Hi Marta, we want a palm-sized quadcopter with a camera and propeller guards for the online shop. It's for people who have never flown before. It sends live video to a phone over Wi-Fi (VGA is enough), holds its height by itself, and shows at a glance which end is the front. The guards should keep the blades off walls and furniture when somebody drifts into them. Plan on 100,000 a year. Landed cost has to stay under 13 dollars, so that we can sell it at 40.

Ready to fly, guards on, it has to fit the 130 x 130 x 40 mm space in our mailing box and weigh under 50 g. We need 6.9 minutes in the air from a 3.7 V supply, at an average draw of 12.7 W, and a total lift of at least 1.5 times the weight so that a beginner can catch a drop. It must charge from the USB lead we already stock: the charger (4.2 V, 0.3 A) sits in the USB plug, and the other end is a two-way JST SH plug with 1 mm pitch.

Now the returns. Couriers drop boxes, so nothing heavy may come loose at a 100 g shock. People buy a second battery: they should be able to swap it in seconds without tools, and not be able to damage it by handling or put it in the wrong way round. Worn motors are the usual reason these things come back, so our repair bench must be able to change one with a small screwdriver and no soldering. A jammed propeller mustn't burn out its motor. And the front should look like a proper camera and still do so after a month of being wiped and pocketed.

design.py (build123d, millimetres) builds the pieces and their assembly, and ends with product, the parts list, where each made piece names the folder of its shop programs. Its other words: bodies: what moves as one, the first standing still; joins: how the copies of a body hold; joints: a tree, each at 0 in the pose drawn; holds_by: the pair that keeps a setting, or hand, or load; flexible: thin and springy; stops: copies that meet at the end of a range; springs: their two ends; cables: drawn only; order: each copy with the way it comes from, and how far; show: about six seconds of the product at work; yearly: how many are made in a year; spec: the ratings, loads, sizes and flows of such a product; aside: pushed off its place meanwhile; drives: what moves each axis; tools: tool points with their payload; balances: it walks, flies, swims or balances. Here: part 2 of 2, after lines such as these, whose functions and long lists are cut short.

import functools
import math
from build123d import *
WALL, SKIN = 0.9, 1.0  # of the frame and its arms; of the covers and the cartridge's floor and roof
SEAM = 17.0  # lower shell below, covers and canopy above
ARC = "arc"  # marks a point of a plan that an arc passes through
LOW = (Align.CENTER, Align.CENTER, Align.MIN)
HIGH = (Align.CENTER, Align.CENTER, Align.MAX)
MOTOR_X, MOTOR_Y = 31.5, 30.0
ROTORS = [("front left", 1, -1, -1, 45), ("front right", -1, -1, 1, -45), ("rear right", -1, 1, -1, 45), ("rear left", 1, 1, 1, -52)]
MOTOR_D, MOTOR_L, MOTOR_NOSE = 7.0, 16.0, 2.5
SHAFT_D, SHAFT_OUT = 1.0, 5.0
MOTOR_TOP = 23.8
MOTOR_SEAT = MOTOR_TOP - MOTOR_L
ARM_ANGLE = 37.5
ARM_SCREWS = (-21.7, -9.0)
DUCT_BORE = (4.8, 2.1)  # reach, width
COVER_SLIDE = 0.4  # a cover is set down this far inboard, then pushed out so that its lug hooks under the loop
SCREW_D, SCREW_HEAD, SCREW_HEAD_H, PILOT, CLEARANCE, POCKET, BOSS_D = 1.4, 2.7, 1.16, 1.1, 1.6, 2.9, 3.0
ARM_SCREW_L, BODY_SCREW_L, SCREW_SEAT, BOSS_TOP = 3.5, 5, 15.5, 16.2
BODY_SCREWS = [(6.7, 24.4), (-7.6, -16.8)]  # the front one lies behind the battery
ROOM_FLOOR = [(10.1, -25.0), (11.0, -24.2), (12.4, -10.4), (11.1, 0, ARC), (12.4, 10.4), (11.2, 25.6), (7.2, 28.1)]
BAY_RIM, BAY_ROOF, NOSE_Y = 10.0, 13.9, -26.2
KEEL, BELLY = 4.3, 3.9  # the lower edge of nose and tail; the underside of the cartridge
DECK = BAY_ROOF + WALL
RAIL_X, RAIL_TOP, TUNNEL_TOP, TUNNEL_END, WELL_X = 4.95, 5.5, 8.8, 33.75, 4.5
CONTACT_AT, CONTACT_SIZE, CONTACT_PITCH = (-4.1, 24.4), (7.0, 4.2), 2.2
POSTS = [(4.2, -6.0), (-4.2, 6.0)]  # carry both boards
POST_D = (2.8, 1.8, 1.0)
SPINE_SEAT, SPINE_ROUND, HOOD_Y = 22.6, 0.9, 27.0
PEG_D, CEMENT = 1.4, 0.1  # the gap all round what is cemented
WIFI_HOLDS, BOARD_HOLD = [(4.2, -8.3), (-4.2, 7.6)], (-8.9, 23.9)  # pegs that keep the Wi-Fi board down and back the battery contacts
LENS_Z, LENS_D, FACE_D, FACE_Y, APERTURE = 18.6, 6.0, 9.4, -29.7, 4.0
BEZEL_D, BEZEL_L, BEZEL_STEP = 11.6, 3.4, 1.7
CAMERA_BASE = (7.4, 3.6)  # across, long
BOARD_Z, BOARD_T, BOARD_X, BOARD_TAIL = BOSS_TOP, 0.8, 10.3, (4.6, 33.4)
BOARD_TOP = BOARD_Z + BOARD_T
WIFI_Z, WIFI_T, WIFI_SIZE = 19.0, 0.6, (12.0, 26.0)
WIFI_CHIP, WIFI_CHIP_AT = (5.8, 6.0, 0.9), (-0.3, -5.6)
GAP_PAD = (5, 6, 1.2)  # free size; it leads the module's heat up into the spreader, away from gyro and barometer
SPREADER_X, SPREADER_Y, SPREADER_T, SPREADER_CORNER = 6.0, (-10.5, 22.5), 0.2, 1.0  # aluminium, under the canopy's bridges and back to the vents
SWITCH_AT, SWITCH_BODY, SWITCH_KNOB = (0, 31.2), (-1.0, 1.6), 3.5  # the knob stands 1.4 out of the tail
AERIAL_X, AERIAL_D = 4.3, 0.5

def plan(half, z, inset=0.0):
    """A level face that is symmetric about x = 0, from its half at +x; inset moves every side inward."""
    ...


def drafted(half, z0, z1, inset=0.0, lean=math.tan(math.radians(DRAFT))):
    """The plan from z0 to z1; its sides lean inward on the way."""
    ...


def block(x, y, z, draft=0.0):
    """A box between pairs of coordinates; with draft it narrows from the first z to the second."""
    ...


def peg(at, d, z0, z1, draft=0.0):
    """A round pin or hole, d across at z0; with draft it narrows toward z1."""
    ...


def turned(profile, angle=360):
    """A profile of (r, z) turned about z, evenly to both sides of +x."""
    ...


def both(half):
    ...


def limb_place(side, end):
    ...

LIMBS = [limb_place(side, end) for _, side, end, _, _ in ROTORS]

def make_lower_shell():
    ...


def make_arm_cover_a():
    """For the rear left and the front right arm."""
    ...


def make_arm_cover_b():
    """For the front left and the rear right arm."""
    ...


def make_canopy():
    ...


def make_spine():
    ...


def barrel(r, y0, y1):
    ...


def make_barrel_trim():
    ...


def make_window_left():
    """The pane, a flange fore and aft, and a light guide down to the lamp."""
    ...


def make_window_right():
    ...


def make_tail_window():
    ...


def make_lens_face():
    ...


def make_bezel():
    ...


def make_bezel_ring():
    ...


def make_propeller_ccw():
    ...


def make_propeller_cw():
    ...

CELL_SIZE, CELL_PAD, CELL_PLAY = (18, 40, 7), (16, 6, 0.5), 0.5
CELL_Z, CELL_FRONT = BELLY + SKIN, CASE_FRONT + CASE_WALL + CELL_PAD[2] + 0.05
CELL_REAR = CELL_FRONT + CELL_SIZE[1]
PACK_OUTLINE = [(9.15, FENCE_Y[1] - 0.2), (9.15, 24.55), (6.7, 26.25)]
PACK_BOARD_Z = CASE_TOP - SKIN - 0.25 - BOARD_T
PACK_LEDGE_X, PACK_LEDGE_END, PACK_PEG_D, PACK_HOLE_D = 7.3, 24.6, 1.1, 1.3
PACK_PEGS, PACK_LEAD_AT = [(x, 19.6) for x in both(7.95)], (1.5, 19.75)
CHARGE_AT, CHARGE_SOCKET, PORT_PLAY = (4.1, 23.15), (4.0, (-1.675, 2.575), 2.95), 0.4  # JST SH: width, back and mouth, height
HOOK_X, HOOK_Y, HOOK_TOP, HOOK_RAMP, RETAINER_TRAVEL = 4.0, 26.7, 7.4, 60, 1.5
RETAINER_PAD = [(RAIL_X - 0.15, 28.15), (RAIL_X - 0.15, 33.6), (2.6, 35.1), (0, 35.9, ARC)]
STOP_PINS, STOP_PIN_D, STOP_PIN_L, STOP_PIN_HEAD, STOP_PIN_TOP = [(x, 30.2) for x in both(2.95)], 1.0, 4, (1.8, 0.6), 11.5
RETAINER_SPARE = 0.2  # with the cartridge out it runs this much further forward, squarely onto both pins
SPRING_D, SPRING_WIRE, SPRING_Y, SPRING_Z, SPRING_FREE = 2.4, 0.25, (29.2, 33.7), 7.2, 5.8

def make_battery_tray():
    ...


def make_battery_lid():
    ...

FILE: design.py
def make_retainer():
    front, rear, top = RETAINER_PAD[0][1], TUNNEL_END - RETAINER_TRAVEL - 0.01, HOOK_TOP - 0.1
    foot = KEEL + 0.1
    tip = foot + (front - HOOK_Y) * math.tan(math.radians(HOOK_RAMP))
    with BuildPart() as retainer:
        add(drafted(RETAINER_PAD, RAIL_TOP, KEEL))  # thumb pad
        with Locations(*[(x, 32, foot) for x in (-2.2, 0, 2.2)]):
            add(block(both(0.5), both(1.9), (0, -0.35), 20))
        add(drafted([(5.75, front), (5.75, rear - 0.9), (3.8, rear - 0.34), (0, rear, ARC)], RAIL_TOP, TUNNEL_TOP - 0.15))  # slider
        with BuildSketch(Plane.YZ):  # hook with its lead-in
            Polygon((front + 0.3, foot), (front, foot), (HOOK_Y, tip), (HOOK_Y, top), (front + 0.3, top), align=None)
        extrude(amount=HOOK_X, both=True)
        add(block(both(SPRING_D / 2 + 0.15), (SPRING_Y[0], 33), (TUNNEL_TOP, SPRING_Z - SPRING_D / 2 - 0.1)), mode=Mode.SUBTRACT)
        for x, y in STOP_PINS:
            add(block([x + way for way in both(STOP_PIN_D / 2 + 0.2)], (front - 1, y + STOP_PIN_D / 2 + RETAINER_SPARE), (TUNNEL_TOP, top)), mode=Mode.SUBTRACT)
    return retainer.part


# ---------------------------------------------------------------- boards: the underside is z = 0
CAMERA_NOTCH, BOARD_FRONT, BOARD_REAR = (5.0, -20.8), -22.4, 27.4
SWITCH_PEGS, SWITCH_PEG_D = [(SWITCH_AT[0] + x, SWITCH_AT[1] + 0.33) for x in (-1.5, 1.5)], 0.9
BOARD_OUTLINE = [CAMERA_NOTCH, (CAMERA_NOTCH[0] + 0.8, BOARD_FRONT), (BOARD_X, BOARD_FRONT), (BOARD_X, 25.4), (7.4, BOARD_REAR), (BOARD_TAIL[0], BOARD_REAR), BOARD_TAIL]
BOARD_CORNER = 0.6
BOARD_HOLES = [*((at, CLEARANCE) for at in BODY_SCREWS), *((at, POST_D[1] + 0.3) for at in POSTS)]
MOTOR_SOCKET_AT, LINK_SOCKET_AT, BARO_AT, RADIO_AERIAL_AT = (7.3, 11.3), (0, 20.4), (8.0, 0), (-6.6, 16.6)
SOCKET_PITCH, SOCKET_BACK, SOCKET_FRONT, SOCKET_H, PLUG_GRIP = 1.2, 2.0, 2.3, 1.4, 0.01  # JST ACH
BARO_SIZE, FOAM_SIZE, FOAM_CORNER, FOAM_SQUEEZE = (2.0, 2.5, 0.95), (3.8, 4.6, 3.0), 0.5, 0.45
FOAM_SEAT = BOARD_TOP + BARO_SIZE[2] + FOAM_SIZE[2] - FOAM_SQUEEZE  # the open-cell foam hangs in the canopy, which presses its dry face onto the sensor's port
SWITCH_TRAVEL = 1.5


def board_sketch():
    with BuildSketch() as outline:
        add(plan(BOARD_OUTLINE, 0))
        fillet(outline.vertices(), BOARD_CORNER)
    return outline.sketch


def make_flight_board():
    with BuildPart() as board:
        extrude(board_sketch(), BOARD_T)
        for at, d in [*BOARD_HOLES, *((at, SWITCH_PEG_D) for at in SWITCH_PEGS)]:
            with Locations((*at, BOARD_T)):
                Hole(d / 2)
    return board.part


def pack_sketch():
    with BuildSketch() as outline:
        add(plan(PACK_OUTLINE, 0))
        fillet(outline.vertices(), BOARD_CORNER)
    return outline.sketch


def make_battery_board():
    with BuildPart() as board:
        extrude(pack_sketch(), BOARD_T)
        with Locations(*[(*at, BOARD_T) for at in PACK_PEGS]):
            Hole(PACK_HOLE_D / 2)
    return board.part


def make_barometer_foam():
    with BuildPart() as foam:
        with BuildSketch():
            RectangleRounded(*FOAM_SIZE[:2], FOAM_CORNER)
        extrude(amount=FOAM_SIZE[2])
    return foam.part


def make_cell_pad():
    with BuildPart() as pad:
        with BuildSketch():
            RectangleRounded(*CELL_PAD[:2], FOAM_CORNER)
        extrude(amount=CELL_PAD[2])
    return pad.part


def make_heat_spreader():
    with BuildPart() as spreader:
        with BuildSketch():
            with Locations((0, sum(SPREADER_Y) / 2)):
                RectangleRounded(2 * SPREADER_X, SPREADER_Y[1] - SPREADER_Y[0], SPREADER_CORNER)
            with Locations(*WIFI_HOLDS):
                Circle(PEG_D / 2 + CEMENT, mode=Mode.SUBTRACT)
        extrude(amount=SPREADER_T)
    return spreader.part


def make_retainer_spring():
    with BuildPart() as spring:
        with BuildSketch():
            Circle(SPRING_D / 2)
            Circle(SPRING_D / 2 - SPRING_WIRE, mode=Mode.SUBTRACT)
        extrude(amount=SPRING_Y[1] - SPRING_Y[0])
    return spring.part


# ---------------------------------------------------------------- bought parts
def make_motor_can():
    with BuildPart() as can:
        Cylinder(MOTOR_D / 2, MOTOR_L, align=HIGH)
        fillet(can.edges().group_by(Axis.Z)[-1], 0.4)
        Cylinder(MOTOR_NOSE / 2, 0.5, align=LOW)  # front bush
        with Locations((0, 0, -MOTOR_L)):
            Cylinder(MOTOR_D / 2 - 0.5, 0.4, align=LOW, mode=Mode.SUBTRACT)  # the brush cap lies inside the rim
        with Locations((0, 0, 0.5)):
            Hole(SHAFT_D / 2 + 0.03, MOTOR_L - 1.5)
    return can.part


def make_motor_shaft():
    with BuildPart() as shaft:
        with Locations((0, 0, SHAFT_OUT)):
            Cylinder(SHAFT_D / 2, SHAFT_OUT + MOTOR_L - 2.1, align=HIGH)
        chamfer(shaft.edges().group_by(Axis.Z)[-1], 0.1)
    return shaft.part


def screw(length):
    head = SCREW_HEAD / 2
    with BuildPart() as body:
        add(turned([(0, -length), (0.15, -length), (SCREW_D / 2, 1.12 - length), (SCREW_D / 2, 0), (head, 0), (head, 0.65), (0.95, SCREW_HEAD_H), (0, SCREW_HEAD_H)]))
        with BuildSketch(Plane.XY.offset(SCREW_HEAD_H)):  # cross recess
            Rectangle(1.6, 0.4)
            Rectangle(0.4, 1.6)
        extrude(amount=-0.7, mode=Mode.SUBTRACT)
    return body.part


def make_arm_screw():
    return screw(ARM_SCREW_L)


def make_body_screw():
    return screw(BODY_SCREW_L)


def make_stop_pin():
    with BuildPart() as pin:
        Cylinder(STOP_PIN_HEAD[0] / 2, STOP_PIN_HEAD[1], align=LOW)
        fillet(pin.edges().sort_by(Axis.Z)[-1], 0.55)
        Cylinder(STOP_PIN_D / 2, STOP_PIN_L, align=HIGH)
        chamfer(pin.edges().sort_by(Axis.Z)[0], 0.1)
    return pin.part


def make_cell():
    with BuildPart() as cell:
        Box(*CELL_SIZE, align=LOW)
        fillet(cell.edges().filter_by(Axis.Y), 1.8)
        fillet(cell.faces().sort_by(Axis.Y)[0].edges(), 0.7)
    return cell.part


CONTACT_H, CONTACT_REACH = BOARD_Z - BAY_ROOF, BOARD_Z - PACK_BOARD_Z - BOARD_T + 0.7  # drawn free: the pads press the leaves in by 0.5
LEAF_W, LEAF_T, LEAF_BEND = 1.0, 0.15, 0.35
LEAF_FOLD, LEAF_NOSE, LEAF_END = (1.6, 0.8), -0.6, -1.3  # each leaf is folded to an S: its half length and first depth; y of its nose and of its free end


def make_contact_block():
    """It hangs from the flight board, which is z = 0."""
    with BuildPart() as housing:
        Box(*CONTACT_SIZE, CONTACT_H, align=HIGH)
        with GridLocations(CONTACT_PITCH, 0, 3, 1):
            Box(LEAF_W + 0.2, 2 * (LEAF_FOLD[0] + LEAF_T), CONTACT_H, align=HIGH, mode=Mode.SUBTRACT)
            Box(LEAF_W, CONTACT_SIZE[1], LEAF_T, align=HIGH, mode=Mode.SUBTRACT)  # holds the leaf's foot
    return housing.part


def make_contact_leaf():
    """Its foot is soldered flat on the board's pad; its nose wipes forward as it is pressed in."""
    half, fold = LEAF_FOLD
    foot = -LEAF_T / 2
    with BuildPart() as leaf:
        with BuildSketch(Plane.YZ):
            with BuildLine():
                FilletPolyline((CONTACT_SIZE[1] / 2 + foot, foot), (-half, foot), (-half, -fold), (half, -fold), (half, -CONTACT_H), (LEAF_NOSE, -CONTACT_REACH), (LEAF_END, -CONTACT_H), radius=LEAF_BEND)
                offset(amount=LEAF_T / 2, kind=Kind.INTERSECTION)
            make_face()
        extrude(amount=LEAF_W / 2, both=True)
    return leaf.part


def make_charge_socket():
    """It hangs from the battery board, which is z = 0; its mouth looks toward +y."""
    wide, (back, mouth), high = CHARGE_SOCKET
    with BuildPart() as body:
        add(block(both(wide / 2), (back, mouth), (0, -high)))
        add(block(both(wide / 2 - 0.45), (back + 1, mouth), (-0.45, 0.45 - high)), mode=Mode.SUBTRACT)
        add([block((x - 0.1, x + 0.1), (back, mouth - 1), (-1.0, -1.6)) for x in both(0.5)])  # two pins, off centre, which keys the plug
    return body.part


def plug_body(ways, grow=0.0):
    """The leads leave toward +y; the key lies on one side only."""
    half = ways * SOCKET_PITCH / 2 + 0.2 + grow
    with BuildPart() as plug:
        add(block(both(half), (0.8 - SOCKET_BACK - grow, SOCKET_FRONT), (0.25, SOCKET_H)))
        add(block((half, half + 0.35), (-grow, 0.8 + grow), (0.25, SOCKET_H)))
    return plug.part


def socket(ways):
    with BuildPart() as body:
        add(block(both(ways * SOCKET_PITCH / 2 + 0.9), (-SOCKET_BACK, SOCKET_FRONT), (0, SOCKET_H)))
        add(plug_body(ways), mode=Mode.SUBTRACT)
    return body.part


def make_motor_socket():
    return socket(2)


def make_motor_plug():
    return plug_body(2, PLUG_GRIP)


def make_link_socket():
    return socket(4)


def make_link_plug():
    return plug_body(4, PLUG_GRIP)


def make_barometer():
    with BuildPart() as sensor:
        Box(*BARO_SIZE, align=LOW)
        with Locations((0.4, 0.6, BARO_SIZE[2])):
            Hole(0.15, 0.3)
    return sensor.part


def make_switch():
    with BuildPart() as frame:
        add(block(both(3.35), SWITCH_BODY, (0, 1.4)))
        add(block(both(0.65 + SWITCH_TRAVEL / 2), (0.2, SWITCH_BODY[1]), (0.25, 1.15)), mode=Mode.SUBTRACT)
        add([peg((x - SWITCH_AT[0], y - SWITCH_AT[1]), SWITCH_PEG_D - 0.15, 0, -0.5) for x, y in SWITCH_PEGS])
    return frame.part


def make_switch_lever():
    with BuildPart() as lever:
        add(block(both(0.65), (0.25, SWITCH_BODY[1] + SWITCH_KNOB), (0.3, 1.1)))
    return lever.part


CAMERA_BACK = ROOM_FLOOR[0][1] + CAMERA_BASE[1]
FLEX_Z, FLEX_PLUG_Y = WIFI_Z + WIFI_T + 0.35, (-12.6, -10.0)


def make_camera():
    with BuildPart() as camera:
        with BuildSketch(Plane.XZ.offset(-CAMERA_BACK)) as base:
            with Locations((0, LENS_Z)):
                Rectangle(CAMERA_BASE[0], 2 * (LENS_Z - DECK))
            chamfer(base.vertices(), 0.8)
        extrude(amount=CAMERA_BASE[1])
        add(barrel(LENS_D / 2, FACE_Y + 1, CAMERA_BACK - 1))
    return camera.part


def make_camera_lens():
    with BuildPart() as lens:
        with BuildSketch(Plane.XZ):
            with BuildLine():
                Polyline((0, 0.8), (0, 0), (APERTURE / 2 - 0.1, 0), (APERTURE / 2 - 0.1, 0.35))
                TangentArc((0, 0.8), (APERTURE / 2 - 0.1, 0.35), tangent=(1, 0))
            make_face()
        revolve(axis=Axis.Z)
    return lens.part


def make_camera_flex():
    """It sags between camera and socket, which is its slack."""
    y0, y1 = CAMERA_BACK, FLEX_PLUG_Y[0]
    way = [(y0, FLEX_Z), (y0 + 0.8, FLEX_Z), (y0 + 3.2, FLEX_Z - 1.4), (y1 - 3.8, FLEX_Z - 1.4), (y1 - 1.4, FLEX_Z), (y1, FLEX_Z)]
    with BuildPart() as flex:
        with BuildSketch(Plane.YZ):
            with BuildLine():
                under = FilletPolyline(*way, radius=1.5)
                over = FilletPolyline(*((y, z + 0.15) for y, z in way), radius=1.5)
                Line(under @ 0, over @ 0)
                Line(under @ 1, over @ 1)
            make_face()
        extrude(amount=2.6, both=True)
    return flex.part


def make_gap_pad():
    with BuildPart() as pad:
        Box(*GAP_PAD, align=LOW)
    return pad.part


def make_wifi_board():
    with BuildPart() as board:
        with BuildSketch():
            RectangleRounded(*WIFI_SIZE, 0.8)
            with Locations(*POSTS):
                Circle(POST_D[2] / 2 + 0.1, mode=Mode.SUBTRACT)
        extrude(amount=WIFI_T)
    return board.part


def make_wifi_chips():
    """Flex socket, radio processor and flash memory, on the module's board."""
    with BuildPart() as chips:
        add(block(both(3.8), FLEX_PLUG_Y, (0, 0.9)))
        add(block(both(2.4), (-10, 8), (0, 0.1)))
        with Locations(WIFI_CHIP_AT):
            Box(*WIFI_CHIP, align=LOW)
        add(block((-2.6, 3.6), (-1.2, 4.0), (0, 0.9)))
        add(block((-2.0, 3.0), (5.4, 8.6), (0, 0.8)))
    return chips.part


# ---------------------------------------------------------------- places
def rotor_place(number, z=0.0, angle=0.0):
    _, side, end, _, _ = ROTORS[number]
    return Location((side * MOTOR_X, end * MOTOR_Y, z), (0, 0, angle))


LENS_PLACE = Location((0, NOSE_Y, LENS_Z), (90, 0, 0))
MOTOR_SOCKETS = [Location((side * MOTOR_SOCKET_AT[0], end * MOTOR_SOCKET_AT[1], BOARD_TOP), (0, 0, -90 * side)) for _, side, end, _, _ in ROTORS]
LINK_SOCKET = Location((*LINK_SOCKET_AT, BOARD_TOP), (0, 0, 180))

if __name__ == "__main__":
    cover_a, cover_b, propeller_cw, propeller_ccw = make_arm_cover_a(), make_arm_cover_b(), make_propeller_cw(), make_propeller_ccw()
    can, shaft, arm_screw, body_screw = make_motor_can(), make_motor_shaft(), make_arm_screw(), make_body_screw()
    motor_socket, motor_plug, contact_leaf, stop_pin = make_motor_socket(), make_motor_plug(), make_contact_leaf(), make_stop_pin()
    assembly = Compound(children=[
        Location() * make_lower_shell(),  # Lower shell-1
        *[LIMBS[n] * cover_a for n in (1, 3)],  # Arm cover A
        *[LIMBS[n] * cover_b for n in (0, 2)],  # Arm cover B
        *[place * Location((x, 0, SCREW_SEAT), (180, 0, 0)) * arm_screw for place in LIMBS for x in ARM_SCREWS],  # Arm screw
        Location() * make_canopy(),  # Canopy-1
        *[Location((*at, SCREW_SEAT), (180, 0, 0)) * body_screw for at in BODY_SCREWS],  # Body screw
        Location() * make_spine(),  # Spine-1
        Location() * make_barrel_trim(),  # Barrel trim-1
        Location() * make_window_left(),  # Window left-1
        Location() * make_window_right(),  # Window right-1
        Location() * make_tail_window(),  # Tail window-1
        LENS_PLACE * make_lens_face(),  # Lens face-1
        LENS_PLACE * make_bezel(),  # Bezel-1
        LENS_PLACE * Location((0, 0, BEZEL_L - BEZEL_STEP)) * make_bezel_ring(),  # Bezel ring-1
        *[rotor_place(n, MOTOR_TOP) * can for n in range(4)],  # Motor can
        *[rotor_place(n, MOTOR_TOP) * shaft for n in range(4)],  # Motor shaft
        rotor_place(0, angle=ROTORS[0][4]) * propeller_cw,  # Front propeller CW-1
        rotor_place(1, angle=ROTORS[1][4]) * propeller_ccw,  # Front propeller CCW-1
        rotor_place(2, angle=ROTORS[2][4]) * propeller_cw,  # Rear propeller CW-1
        rotor_place(3, angle=ROTORS[3][4]) * propeller_ccw,  # Rear propeller CCW-1
        Location((0, 0, BOARD_Z)) * make_flight_board(),  # Flight board-1
        *[place * motor_socket for place in MOTOR_SOCKETS],  # Motor socket
        *[place * motor_plug for place in MOTOR_SOCKETS],  # Motor plug
        LINK_SOCKET * make_link_socket(),  # Link socket-1
        LINK_SOCKET * make_link_plug(),  # Link plug-1
        Location((*BARO_AT, BOARD_TOP)) * make_barometer(),  # Barometer-1
        Location((*BARO_AT, FOAM_SEAT - FOAM_SIZE[2])) * make_barometer_foam(),  # Barometer foam-1
        Location((*SWITCH_AT, BOARD_TOP)) * make_switch(),  # Switch-1
        Location((SWITCH_AT[0] - SWITCH_TRAVEL / 2, SWITCH_AT[1], BOARD_TOP)) * make_switch_lever(),  # Switch lever-1
        Location((*CONTACT_AT, BOARD_Z)) * make_contact_block(),  # Contact block-1
        *[Location((CONTACT_AT[0] + k * CONTACT_PITCH, CONTACT_AT[1], BOARD_Z)) * contact_leaf for k in (-1, 0, 1)],  # Contact leaf
        Location() * make_camera(),  # Camera-1
        Location((0, FACE_Y + 1, LENS_Z), (90, 0, 0)) * make_camera_lens(),  # Camera lens-1
        Location() * make_camera_flex(),  # Camera flex-1
        Location((0, 0, WIFI_Z)) * make_wifi_board(),  # Wifi board-1
        Location((0, 0, WIFI_Z + WIFI_T)) * make_wifi_chips(),  # Wifi chips-1
        Location((*WIFI_CHIP_AT, WIFI_Z + WIFI_T + WIFI_CHIP[2])) * make_gap_pad(),  # Gap pad-1
        Location((0, 0, SPINE_SEAT - SKIN - SPREADER_T)) * make_heat_spreader(),  # Heat spreader-1
        Location() * make_battery_tray(),  # Battery tray-1
        Location() * make_battery_lid(),  # Battery lid-1
        Location((0, (CELL_FRONT + CELL_REAR) / 2, CELL_Z)) * make_cell(),  # Cell-1
        Location((0, CELL_FRONT, CELL_Z + CELL_SIZE[2] / 2), (90, 0, 0)) * make_cell_pad(),  # Cell pad-1
        Location((0, 0, PACK_BOARD_Z)) * make_battery_board(),  # Battery board-1
        Location((*CHARGE_AT, PACK_BOARD_Z)) * make_charge_socket(),  # Charge socket-1
        Location() * make_retainer(),  # Retainer-1
        Location((0, SPRING_Y[0], SPRING_Z), (-90, 0, 0)) * make_retainer_spring(),  # Retainer spring-1
        *[Location((*at, STOP_PIN_TOP)) * stop_pin for at in STOP_PINS],  # Stop pin
    ])


# ---------------------------------------------------------------- product
UP, DOWN, AHEAD, ASTERN = [0, 0, 1], [0, 0, -1], [0, -1, 0], [0, 1, 0]
PROPELLERS = ["Front propeller CW-1", "Front propeller CCW-1", "Rear propeller CW-1", "Rear propeller CCW-1"]
COVERS = ["Arm cover B-1", "Arm cover A-1", "Arm cover B-2", "Arm cover A-2"]
MOTOR = "coreless motor 7 x 16, shaft 1, 3.7 V, 46000 rpm"
VIDEO = "Wi-Fi camera module, VGA, 2.4 GHz, 3.7 V 0.25 A"
CONTACTS = f"high-current battery spring connector, 3 ways, pitch {CONTACT_PITCH}, folded leaves {LEAF_W} x {LEAF_T}, stroke 0.85, 10 A"
SWITCH = f"slide switch, surface mount, SPDT, 6.7 x 2.6, right angle, knob {SWITCH_KNOB}, 1.5 mm travel, 0.05 A"
LEAD_D, PLUG_Z = 0.6, BOARD_TOP + 0.8


def copies(name, count):
    return [f"{name}-{n + 1}" for n in range(count)]


def made(folder, material, finish):
    return {"folder": folder, "material": material, "finish": finish}


def motor_lead(number, k):
    """From the brush cap down, up the duct, along the arm beside its screws, to the plug; k is 1 or -1."""
    _, side, end, hand, _ = ROTORS[number]
    place, duct = limb_place(1, 1), -(MOTOR_D / 2 + DUCT_BORE[0]) / 2
    way = [((0.2, 0.9 * k, MOTOR_SEAT + 0.4), DOWN), ((-2.0, 0.55 * k, 5.7), (-1, 0, 0)), ((duct, 0.4 * k, 8.0), UP), ((duct - 0.1, 0.4 * k, 13.2), UP),
           ((-5.9, -0.7 + 0.25 * k, 16.7 + 0.25 * k), (-0.7, -0.45, 0.55)), ((ARM_SCREWS[1], -2.1, 17.15 + 0.35 * k), (-1, 0, 0)), ((-20, -2.5 + 0.3 * k, 17.4 + 0.2 * k), (-1, -0.03, 0))]
    way = [((place * Pos(*at)).position, Vector(*to).rotate(Axis.Z, ARM_ANGLE)) for at, to in way]
    way.append((Vector(MOTOR_SOCKET_AT[0] + SOCKET_FRONT, MOTOR_SOCKET_AT[1] + k * SOCKET_PITCH / 2, PLUG_Z), Vector(-1, 0, 0)))
    colour = (("red", "blue"), ("white", "black"))[hand > 0][k == side * end]  # red or white is plus, on pin 1
    return {"d": LEAD_D, "finish": f"{colour} plastic", "through": [["frame", *([round(side * v.X, 2), round(end * v.Y, 2), round(v.Z, 2)] for v in pair)] for pair in way]}


def wire(d, colour, *way):
    return {"d": d, "finish": f"{colour} plastic", "through": [["frame", list(at), list(to)] for at, to in way]}


WIFI_TOP, WIFI_END = WIFI_Z + WIFI_T, WIFI_SIZE[1] / 2

product = {
    "name": "Mini camera quadcopter with propeller guards",
    "yearly": 100000,
    "pieces": {
        "Lower shell": made("lower_shell", "ABS", "white plastic"),
        "Arm cover A": made("arm_cover_a", "ABS", "white plastic"),
        "Arm cover B": made("arm_cover_b", "ABS", "white plastic"),
        "Canopy": made("canopy", "ABS", "#3f9cf0 plastic"),
        "Spine": made("spine", "ABS", "white plastic"),
        "Barrel trim": made("barrel_trim", "ABS", "chrome"),
        "Window left": made("window_left", "PC", "clear"),
        "Window right": made("window_right", "PC", "clear"),
        "Tail window": made("tail_window", "PC", "clear"),
        "Lens face": made("lens_face", "ABS", "black plastic"),
        "Bezel": made("bezel", "aluminium 6061-T6", "aluminium"),
        "Bezel ring": made("bezel_ring", "aluminium 6061-T6", "gold anodised"),
        "Front propeller CW": made("propeller_cw", "PP", "#1fbdf5 plastic"),
        "Front propeller CCW": made("propeller_ccw", "PP", "#1fbdf5 plastic"),
        "Rear propeller CW": made("propeller_cw", "PP", "white plastic"),
        "Rear propeller CCW": made("propeller_ccw", "PP", "white plastic"),
        "Battery tray": made("battery_tray", "ABS", "white plastic"),
        "Battery lid": made("battery_lid", "ABS", "white plastic"),
        "Retainer": made("retainer", "ABS", "white plastic"),
        "Retainer spring": made("retainer_spring", "stainless steel 304", "stainless steel"),
        "Flight board": made("flight_board", "FR4", "green"),
        "Battery board": made("battery_board", "FR4", "green"),
        "Barometer foam": made("barometer_foam", "foam", "black foam"),
        "Cell pad": made("cell_pad", "foam", "black foam"),
        "Heat spreader": made("heat_spreader", "aluminium 1050-H14", "aluminium"),
        "Motor can": {"bought": MOTOR, "material": "steel, nickel plated", "finish": "nickel", "grams": 2.5},
        "Motor shaft": {"bought": MOTOR, "material": "stainless steel", "finish": "steel", "grams": 0.15},
        "Cell": {"bought": "lithium polymer pouch cell 701840, 3.7 V, 400 mAh, 25 C", "material": "foil pouch, lithium polymer", "finish": "silver foil", "grams": 9.5},
        "Camera": {"bought": VIDEO, "material": "PC", "finish": "black plastic", "grams": 0.35},
        "Camera lens": {"bought": VIDEO, "material": "glass", "finish": "#3a3038 plastic", "grams": 0.02},
        "Camera flex": {"bought": VIDEO, "material": "polyimide", "finish": "#c8801e plastic", "grams": 0.02, "flexible": True},
        "Wifi board": {"bought": VIDEO, "material": "FR4", "finish": "#1c4f9c plastic", "grams": 0.5},
        "Wifi chips": {"bought": VIDEO, "material": "epoxy", "finish": "black plastic", "grams": 0.25},
        "Gap pad": {"bought": "thermal gap pad 5 x 6 x 1.2, 1.5 W/mK", "material": "silicone", "finish": "grey rubber", "grams": 0.07},
        "Contact block": {"bought": CONTACTS, "material": "nylon", "finish": "black plastic", "grams": 0.08},
        "Contact leaf": {"bought": CONTACTS, "material": "beryllium copper", "finish": "gold", "grams": 0.015, "flexible": True},
        "Charge socket": {"bought": "JST SH header SM02B-SRSS-TB, 2 ways, 1 A", "material": "nylon", "finish": "#e8e0c8 plastic", "grams": 0.05},
        "Motor socket": {"bought": "JST ACH header BM02B, 2 ways, 2 A", "material": "nylon", "finish": "#e8e0c8 plastic", "grams": 0.03},
        "Motor plug": {"bought": "JST ACH plug ACHR-02V, 2 ways, 2 A", "material": "nylon", "finish": "white plastic", "grams": 0.02},
        "Link socket": {"bought": "JST ACH header BM04B, 4 ways, 2 A", "material": "nylon", "finish": "#e8e0c8 plastic", "grams": 0.04},
        "Link plug": {"bought": "JST ACH plug ACHR-04V, 4 ways, 2 A", "material": "nylon", "finish": "white plastic", "grams": 0.03},
        "Barometer": {"bought": "pressure sensor BMP280, 3 V", "material": "steel", "finish": "steel", "grams": 0.01},
        "Switch": {"bought": SWITCH, "material": "steel", "finish": "nickel", "grams": 0.06},
        "Switch lever": {"bought": SWITCH, "material": "nylon", "finish": "white plastic", "grams": 0.01},
        "Arm screw": {"bought": f"TAPPING {SCREW_D}x{ARM_SCREW_L}"},
        "Body screw": {"bought": f"TAPPING {SCREW_D}x{BODY_SCREW_L}"},
        "Stop pin": {"bought": f"round-head pin {STOP_PIN_D:g} x {STOP_PIN_L}, DIN 660", "material": "steel", "finish": "zinc steel", "grams": 0.03},
    },
    "bodies": {
        "frame": ["Lower shell-1"],
        **{f"{rotor[0]} rotor": [f"Motor shaft-{n + 1}", PROPELLERS[n]] for n, rotor in enumerate(ROTORS)},
        "retainer": ["Retainer-1"],
        "switch lever": ["Switch lever-1"],
    },

    "joins": [
        *([motor, "Lower shell-1", "press"] for motor in copies("Motor can", 4)),
        *([propeller, shaft, "press"] for propeller, shaft in zip(PROPELLERS, copies("Motor shaft", 4))),
        ["Spine-1", "Canopy-1", "glue"], ["Barrel trim-1", "Canopy-1", "glue"],
        ["Window left-1", "Canopy-1", "glue"], ["Window right-1", "Canopy-1", "glue"], ["Tail window-1", "Spine-1", "glue"],
        ["Camera-1", "Lower shell-1", "glue"],
        ["Gap pad-1", "Wifi chips-1", "glue"],  # by its own tack
        ["Heat spreader-1", "Canopy-1", "glue"],  # on transfer tape
        ["Lens face-1", "Camera-1", "glue"], ["Bezel-1", "Lens face-1", "glue"], ["Bezel ring-1", "Bezel-1", "glue"],
        *([part, "Flight board-1", "solder"] for part in [*copies("Motor socket", 4), "Link socket-1", "Barometer-1", "Switch-1", "Contact block-1"]),
        *([plug, seat, "press"] for plug, seat in zip([*copies("Motor plug", 4), "Link plug-1"], [*copies("Motor socket", 4), "Link socket-1"])),  # they latch in their headers
        ["Barometer foam-1", "Canopy-1", "glue"],  # only its top is sticky: no adhesive comes near the sensor's port
        ["Charge socket-1", "Battery board-1", "solder"],
        ["Cell pad-1", "Cell-1", "glue"],  # self-adhesive
        ["Cell-1", "Battery tray-1", "glue"],  # on double-sided tape
        ["Battery lid-1", "Battery tray-1", "weld"],  # ultrasonic: the lid sinks 0.3 as the tray's ridge melts
        ["Battery tray-1", "Lower shell-1", "snap"],
        *([pin, "Lower shell-1", "press"] for pin in copies("Stop pin", 2)),  # down to their heads
    ],
    "joints": [
        *({"name": name, "type": "hinge", "on": "frame", "moves": f"{name} rotor", "at": [side * MOTOR_X, end * MOTOR_Y, MOTOR_TOP], "axis": UP} for name, side, end, _, _ in ROTORS),
        {"name": "retainer", "type": "slide", "on": "frame", "moves": "retainer", "at": [0, STOP_PINS[0][1], SPRING_Z], "axis": ASTERN, "range": [0, RETAINER_TRAVEL]},
        {"name": "power", "type": "slide", "on": "frame", "moves": "switch lever", "at": [*SWITCH_AT, BOARD_TOP + 0.7], "axis": [1, 0, 0], "range": [0, SWITCH_TRAVEL], "holds_by": ["Switch-1", "Switch lever-1"]},
    ],
    "stops": [
        {"joint": "retainer", "at": 0, "between": ["Retainer-1", "Battery tray-1"]},  # its spring keeps the cartridge's tongue in the nose
        {"joint": "retainer", "at": RETAINER_TRAVEL, "between": ["Retainer-1", "Lower shell-1"]},
        *({"joint": "power", "at": at, "between": ["Switch lever-1", "Switch-1"]} for at in (0, SWITCH_TRAVEL)),
    ],
    "springs": [{"copy": "Retainer spring-1", "from": ["retainer", [0, SPRING_Y[0], SPRING_Z]], "to": ["frame", [0, SPRING_Y[1], SPRING_Z]]}],
    # 0.77 mN m an ampere, 1.1 ohm: 1.1 A rated, 2 A in bursts. Hover takes 0.45 mN m at 22,000 rpm; full throttle 0.8 mN m and 1.1 A at nearly 30,000 rpm, where a rotor lifts 19 gf
    "drives": [{"joint": rotor[0], "by": [f"Motor can-{n + 1}", f"Motor shaft-{n + 1}"], "rated": 0.0008, "peak": 0.0015, "speed": 180000} for n, rotor in enumerate(ROTORS)],
    "tools": [{"on": "Camera-1", "at": [0, FACE_Y, LENS_Z], "payload_kg": 0}],
    "balances": True,
    # Rails:   VBAT, 3.7 V, 2.9 A in hover, 4.7 A at full throttle, 8.3 A in bursts: cell (10 A) > two leads, AWG 22 > battery board (U1, Q1, Q2) > gold pads > contact block J1 (10 A)
    #                > planes of the flight board, and back through the shunt R15; both boards are laid out for the bursts
    #          VSW, 3.7 V, 0.3 A: VBAT through the MOSFET Q5, for regulator, lamps and Wi-Fi module; the tail switch SW1 carries only Q5's gate current of 0.04 mA
    #          +3V0, 40 mA: regulator U5, for controller U1, gyro U2, barometer U3, radio U4 and current amplifier U6
    # Motors:  1.1 A each, 2 A in bursts; low-side MOSFETs Q1 to Q4 with flywheel diodes, sockets J2 to J5 (pin 1 is plus on all four), two leads through each arm
    # Video:   socket J6, four wires (supply, ground, serial out and in); the camera hangs on the module's flex
    # Sensing: the cell's thermistor by the third contact, its current by R15 and U6 (0.3 V an ampere); gyro and barometer are on the board; no brakes, no encoders
    # Stop:    with SW1 off the gates are pulled low and all motors stand; pulling the cartridge breaks every rail
    # Guard:   the controller holds the current under 8.3 A, and stops all motors when it stays 0.7 A over what the throttle asks for 0.3 s (a blocked propeller);
    #          behind that, the cartridge's BQ29707 opens at 9.5 A (90 mV over 9.5 milliohm), and on a flat or an overfull cell
    # Charge:  the cartridge is taken out, and the USB lead, whose plug holds the charger (4.2 V, 0.3 A), goes into its socket J2, behind the guard; the lead is no part of the aircraft
    "cables": [
        *(motor_lead(number, k) for number in range(4) for k in (1, -1)),
        *(wire(0.5, colour, ((x, WIFI_END - 1.5, WIFI_TOP + 0.25), ASTERN), ((x, WIFI_END + 0.3, WIFI_TOP + 0.25), ASTERN), ((x, LINK_SOCKET_AT[1] - SOCKET_FRONT, PLUG_Z), ASTERN))
          for x, colour in zip([k * SOCKET_PITCH for k in (-1.5, -0.5, 0.5, 1.5)], ("red", "black", "yellow", "green"))),
        wire(AERIAL_D, "white", ((AERIAL_X, WIFI_END - 1.5, WIFI_TOP + 0.25), ASTERN), ((AERIAL_X, 16, WIFI_TOP + 0.25), ASTERN), ((AERIAL_X, 31, SEAM + 0.27), ASTERN), ((AERIAL_X, 35, SEAM + 0.27), ASTERN),
             ((1.5, 39, 13.5), (-0.6, 0.4, -0.7)), ((-6, 41.5, 7.5), (-0.9, 0.3, -0.35)), ((-20, 45, 4), (-1, 0.3, -0.15))),  # Wi-Fi aerial
        wire(0.5, "grey", ((*RADIO_AERIAL_AT, BOARD_TOP), UP), ((-8.4, 14, 19.4), AHEAD), ((-9, -11, 19.4), AHEAD)),  # aerial of the control link
        *(wire(1.2, colour, ((side * PACK_LEAD_AT[0], CELL_REAR, PACK_BOARD_Z - 3.7), ASTERN), ((side * PACK_LEAD_AT[0], CELL_REAR + 3.7, PACK_BOARD_Z), UP)) for side, colour in ((1, "red"), (-1, "black"))),
    ],
    "order": [
        {"put": ["Lower shell-1"]},
        {"group": "latch", "steps": [{"put": ["Retainer-1"]}, {"put": ["Retainer spring-1"], "from": UP, "travel": 6}]},
        {"put": ["@latch"], "path": [[0, -10, 0], [0, 0, -15]]},
        {"put": copies("Stop pin", 2), "from": UP, "travel": 15},  # while the other hand holds the retainer back
        {"group": "board", "steps": [
            {"put": ["Flight board-1"]},
            {"put": [*copies("Motor socket", 4), "Link socket-1", "Barometer-1"], "from": UP, "travel": 5},
            {"put": ["Switch-1", "Switch lever-1"], "from": UP, "travel": 5},
            {"put": ["Contact block-1", *copies("Contact leaf", 3)], "from": DOWN, "travel": 5}]},
        {"put": ["@board"], "from": UP, "travel": 15},
        *({"put": [f"Motor can-{n}", f"Motor shaft-{n}"], "from": UP, "travel": 20} for n in range(1, 5)),
        {"put": ["Camera-1", "Camera lens-1", "Camera flex-1", "Wifi board-1", "Wifi chips-1"], "from": UP, "travel": 15},
        {"put": [*copies("Motor plug", 4), "Link plug-1", "Gap pad-1"], "from": UP, "travel": 10},
        *({"put": [cover], "path": [[round(v, 2) for v in (place * Pos(-COVER_SLIDE, 0)).position - place.position], [0, 0, 20]]} for cover, place in zip(COVERS, LIMBS)),
        {"put": copies("Arm screw", 8), "from": DOWN, "travel": 22},
        {"group": "spine", "steps": [{"put": ["Spine-1"]}, {"put": ["Tail window-1"], "from": DOWN, "travel": 12}]},
        {"group": "top", "steps": [
            {"put": ["Canopy-1"]},
            {"put": ["Window left-1", "Window right-1", "Heat spreader-1", "Barometer foam-1"], "from": DOWN, "travel": 10},
            {"put": ["Barrel trim-1"], "from": UP, "travel": 10},
            {"put": ["@spine"], "from": UP, "travel": 12}]},
        {"put": ["@top"], "from": UP, "travel": 20},
        {"put": copies("Body screw", 2), "from": DOWN, "travel": 25},
        {"put": ["Lens face-1"], "from": AHEAD, "travel": 10},  # up to the end of the lens barrel
        {"group": "bezel", "steps": [{"put": ["Bezel-1"]}, {"put": ["Bezel ring-1"], "from": AHEAD, "travel": 5}]},
        {"put": ["@bezel"], "from": AHEAD, "travel": 10},  # up to the nose
        {"put": PROPELLERS, "from": UP, "travel": 12},
        {"group": "guard board", "steps": [{"put": ["Battery board-1"]}, {"put": ["Charge socket-1"], "from": DOWN, "travel": 5}]},
        # The cell's leads are soldered to the board on the open bench; the two then go into the tray together
        {"group": "pack", "steps": [{"put": ["Cell-1"]}, {"put": ["Cell pad-1"], "from": AHEAD, "travel": 5}, {"put": ["@guard board"], "from": ASTERN, "travel": 10}]},
        {"group": "cartridge", "steps": [
            {"put": ["Battery tray-1"]},
            {"put": ["@pack"], "from": UP, "travel": 12},
            {"put": ["Battery lid-1"], "from": UP, "travel": 8}]},
        # The cartridge goes in tongue first, and its tail swings up through 11 degrees past the retainer
        {"put": ["@cartridge"], "path": [[0, 0.4, 0], [0, 0, -15]], "aside": {"Retainer-1": [0, RETAINER_TRAVEL, 0]}},
    ],
    "show": [
        {"move": {"retainer": RETAINER_TRAVEL}, "seconds": 0.3},
        {"move": {"retainer": 0, "power": SWITCH_TRAVEL}, "seconds": 0.4},
        {"light": True, "seconds": 0.3},
        {"move": {name: hand * 360 for name, _, _, hand, _ in ROTORS}, "seconds": 1.5, "steady": True},
        {"move": {name: hand * 2160 for name, _, _, hand, _ in ROTORS}, "seconds": 2, "steady": True},
        {"move": {name: hand * (3600 + 360 * hand) for name, _, _, hand, _ in ROTORS}, "seconds": 1.5, "steady": True},
    ],
    "spec": {"size": [116, 112, 34], "grams": 39, "volts": 3.7, "watts": 12.7, "run_hours": 0.115},
}
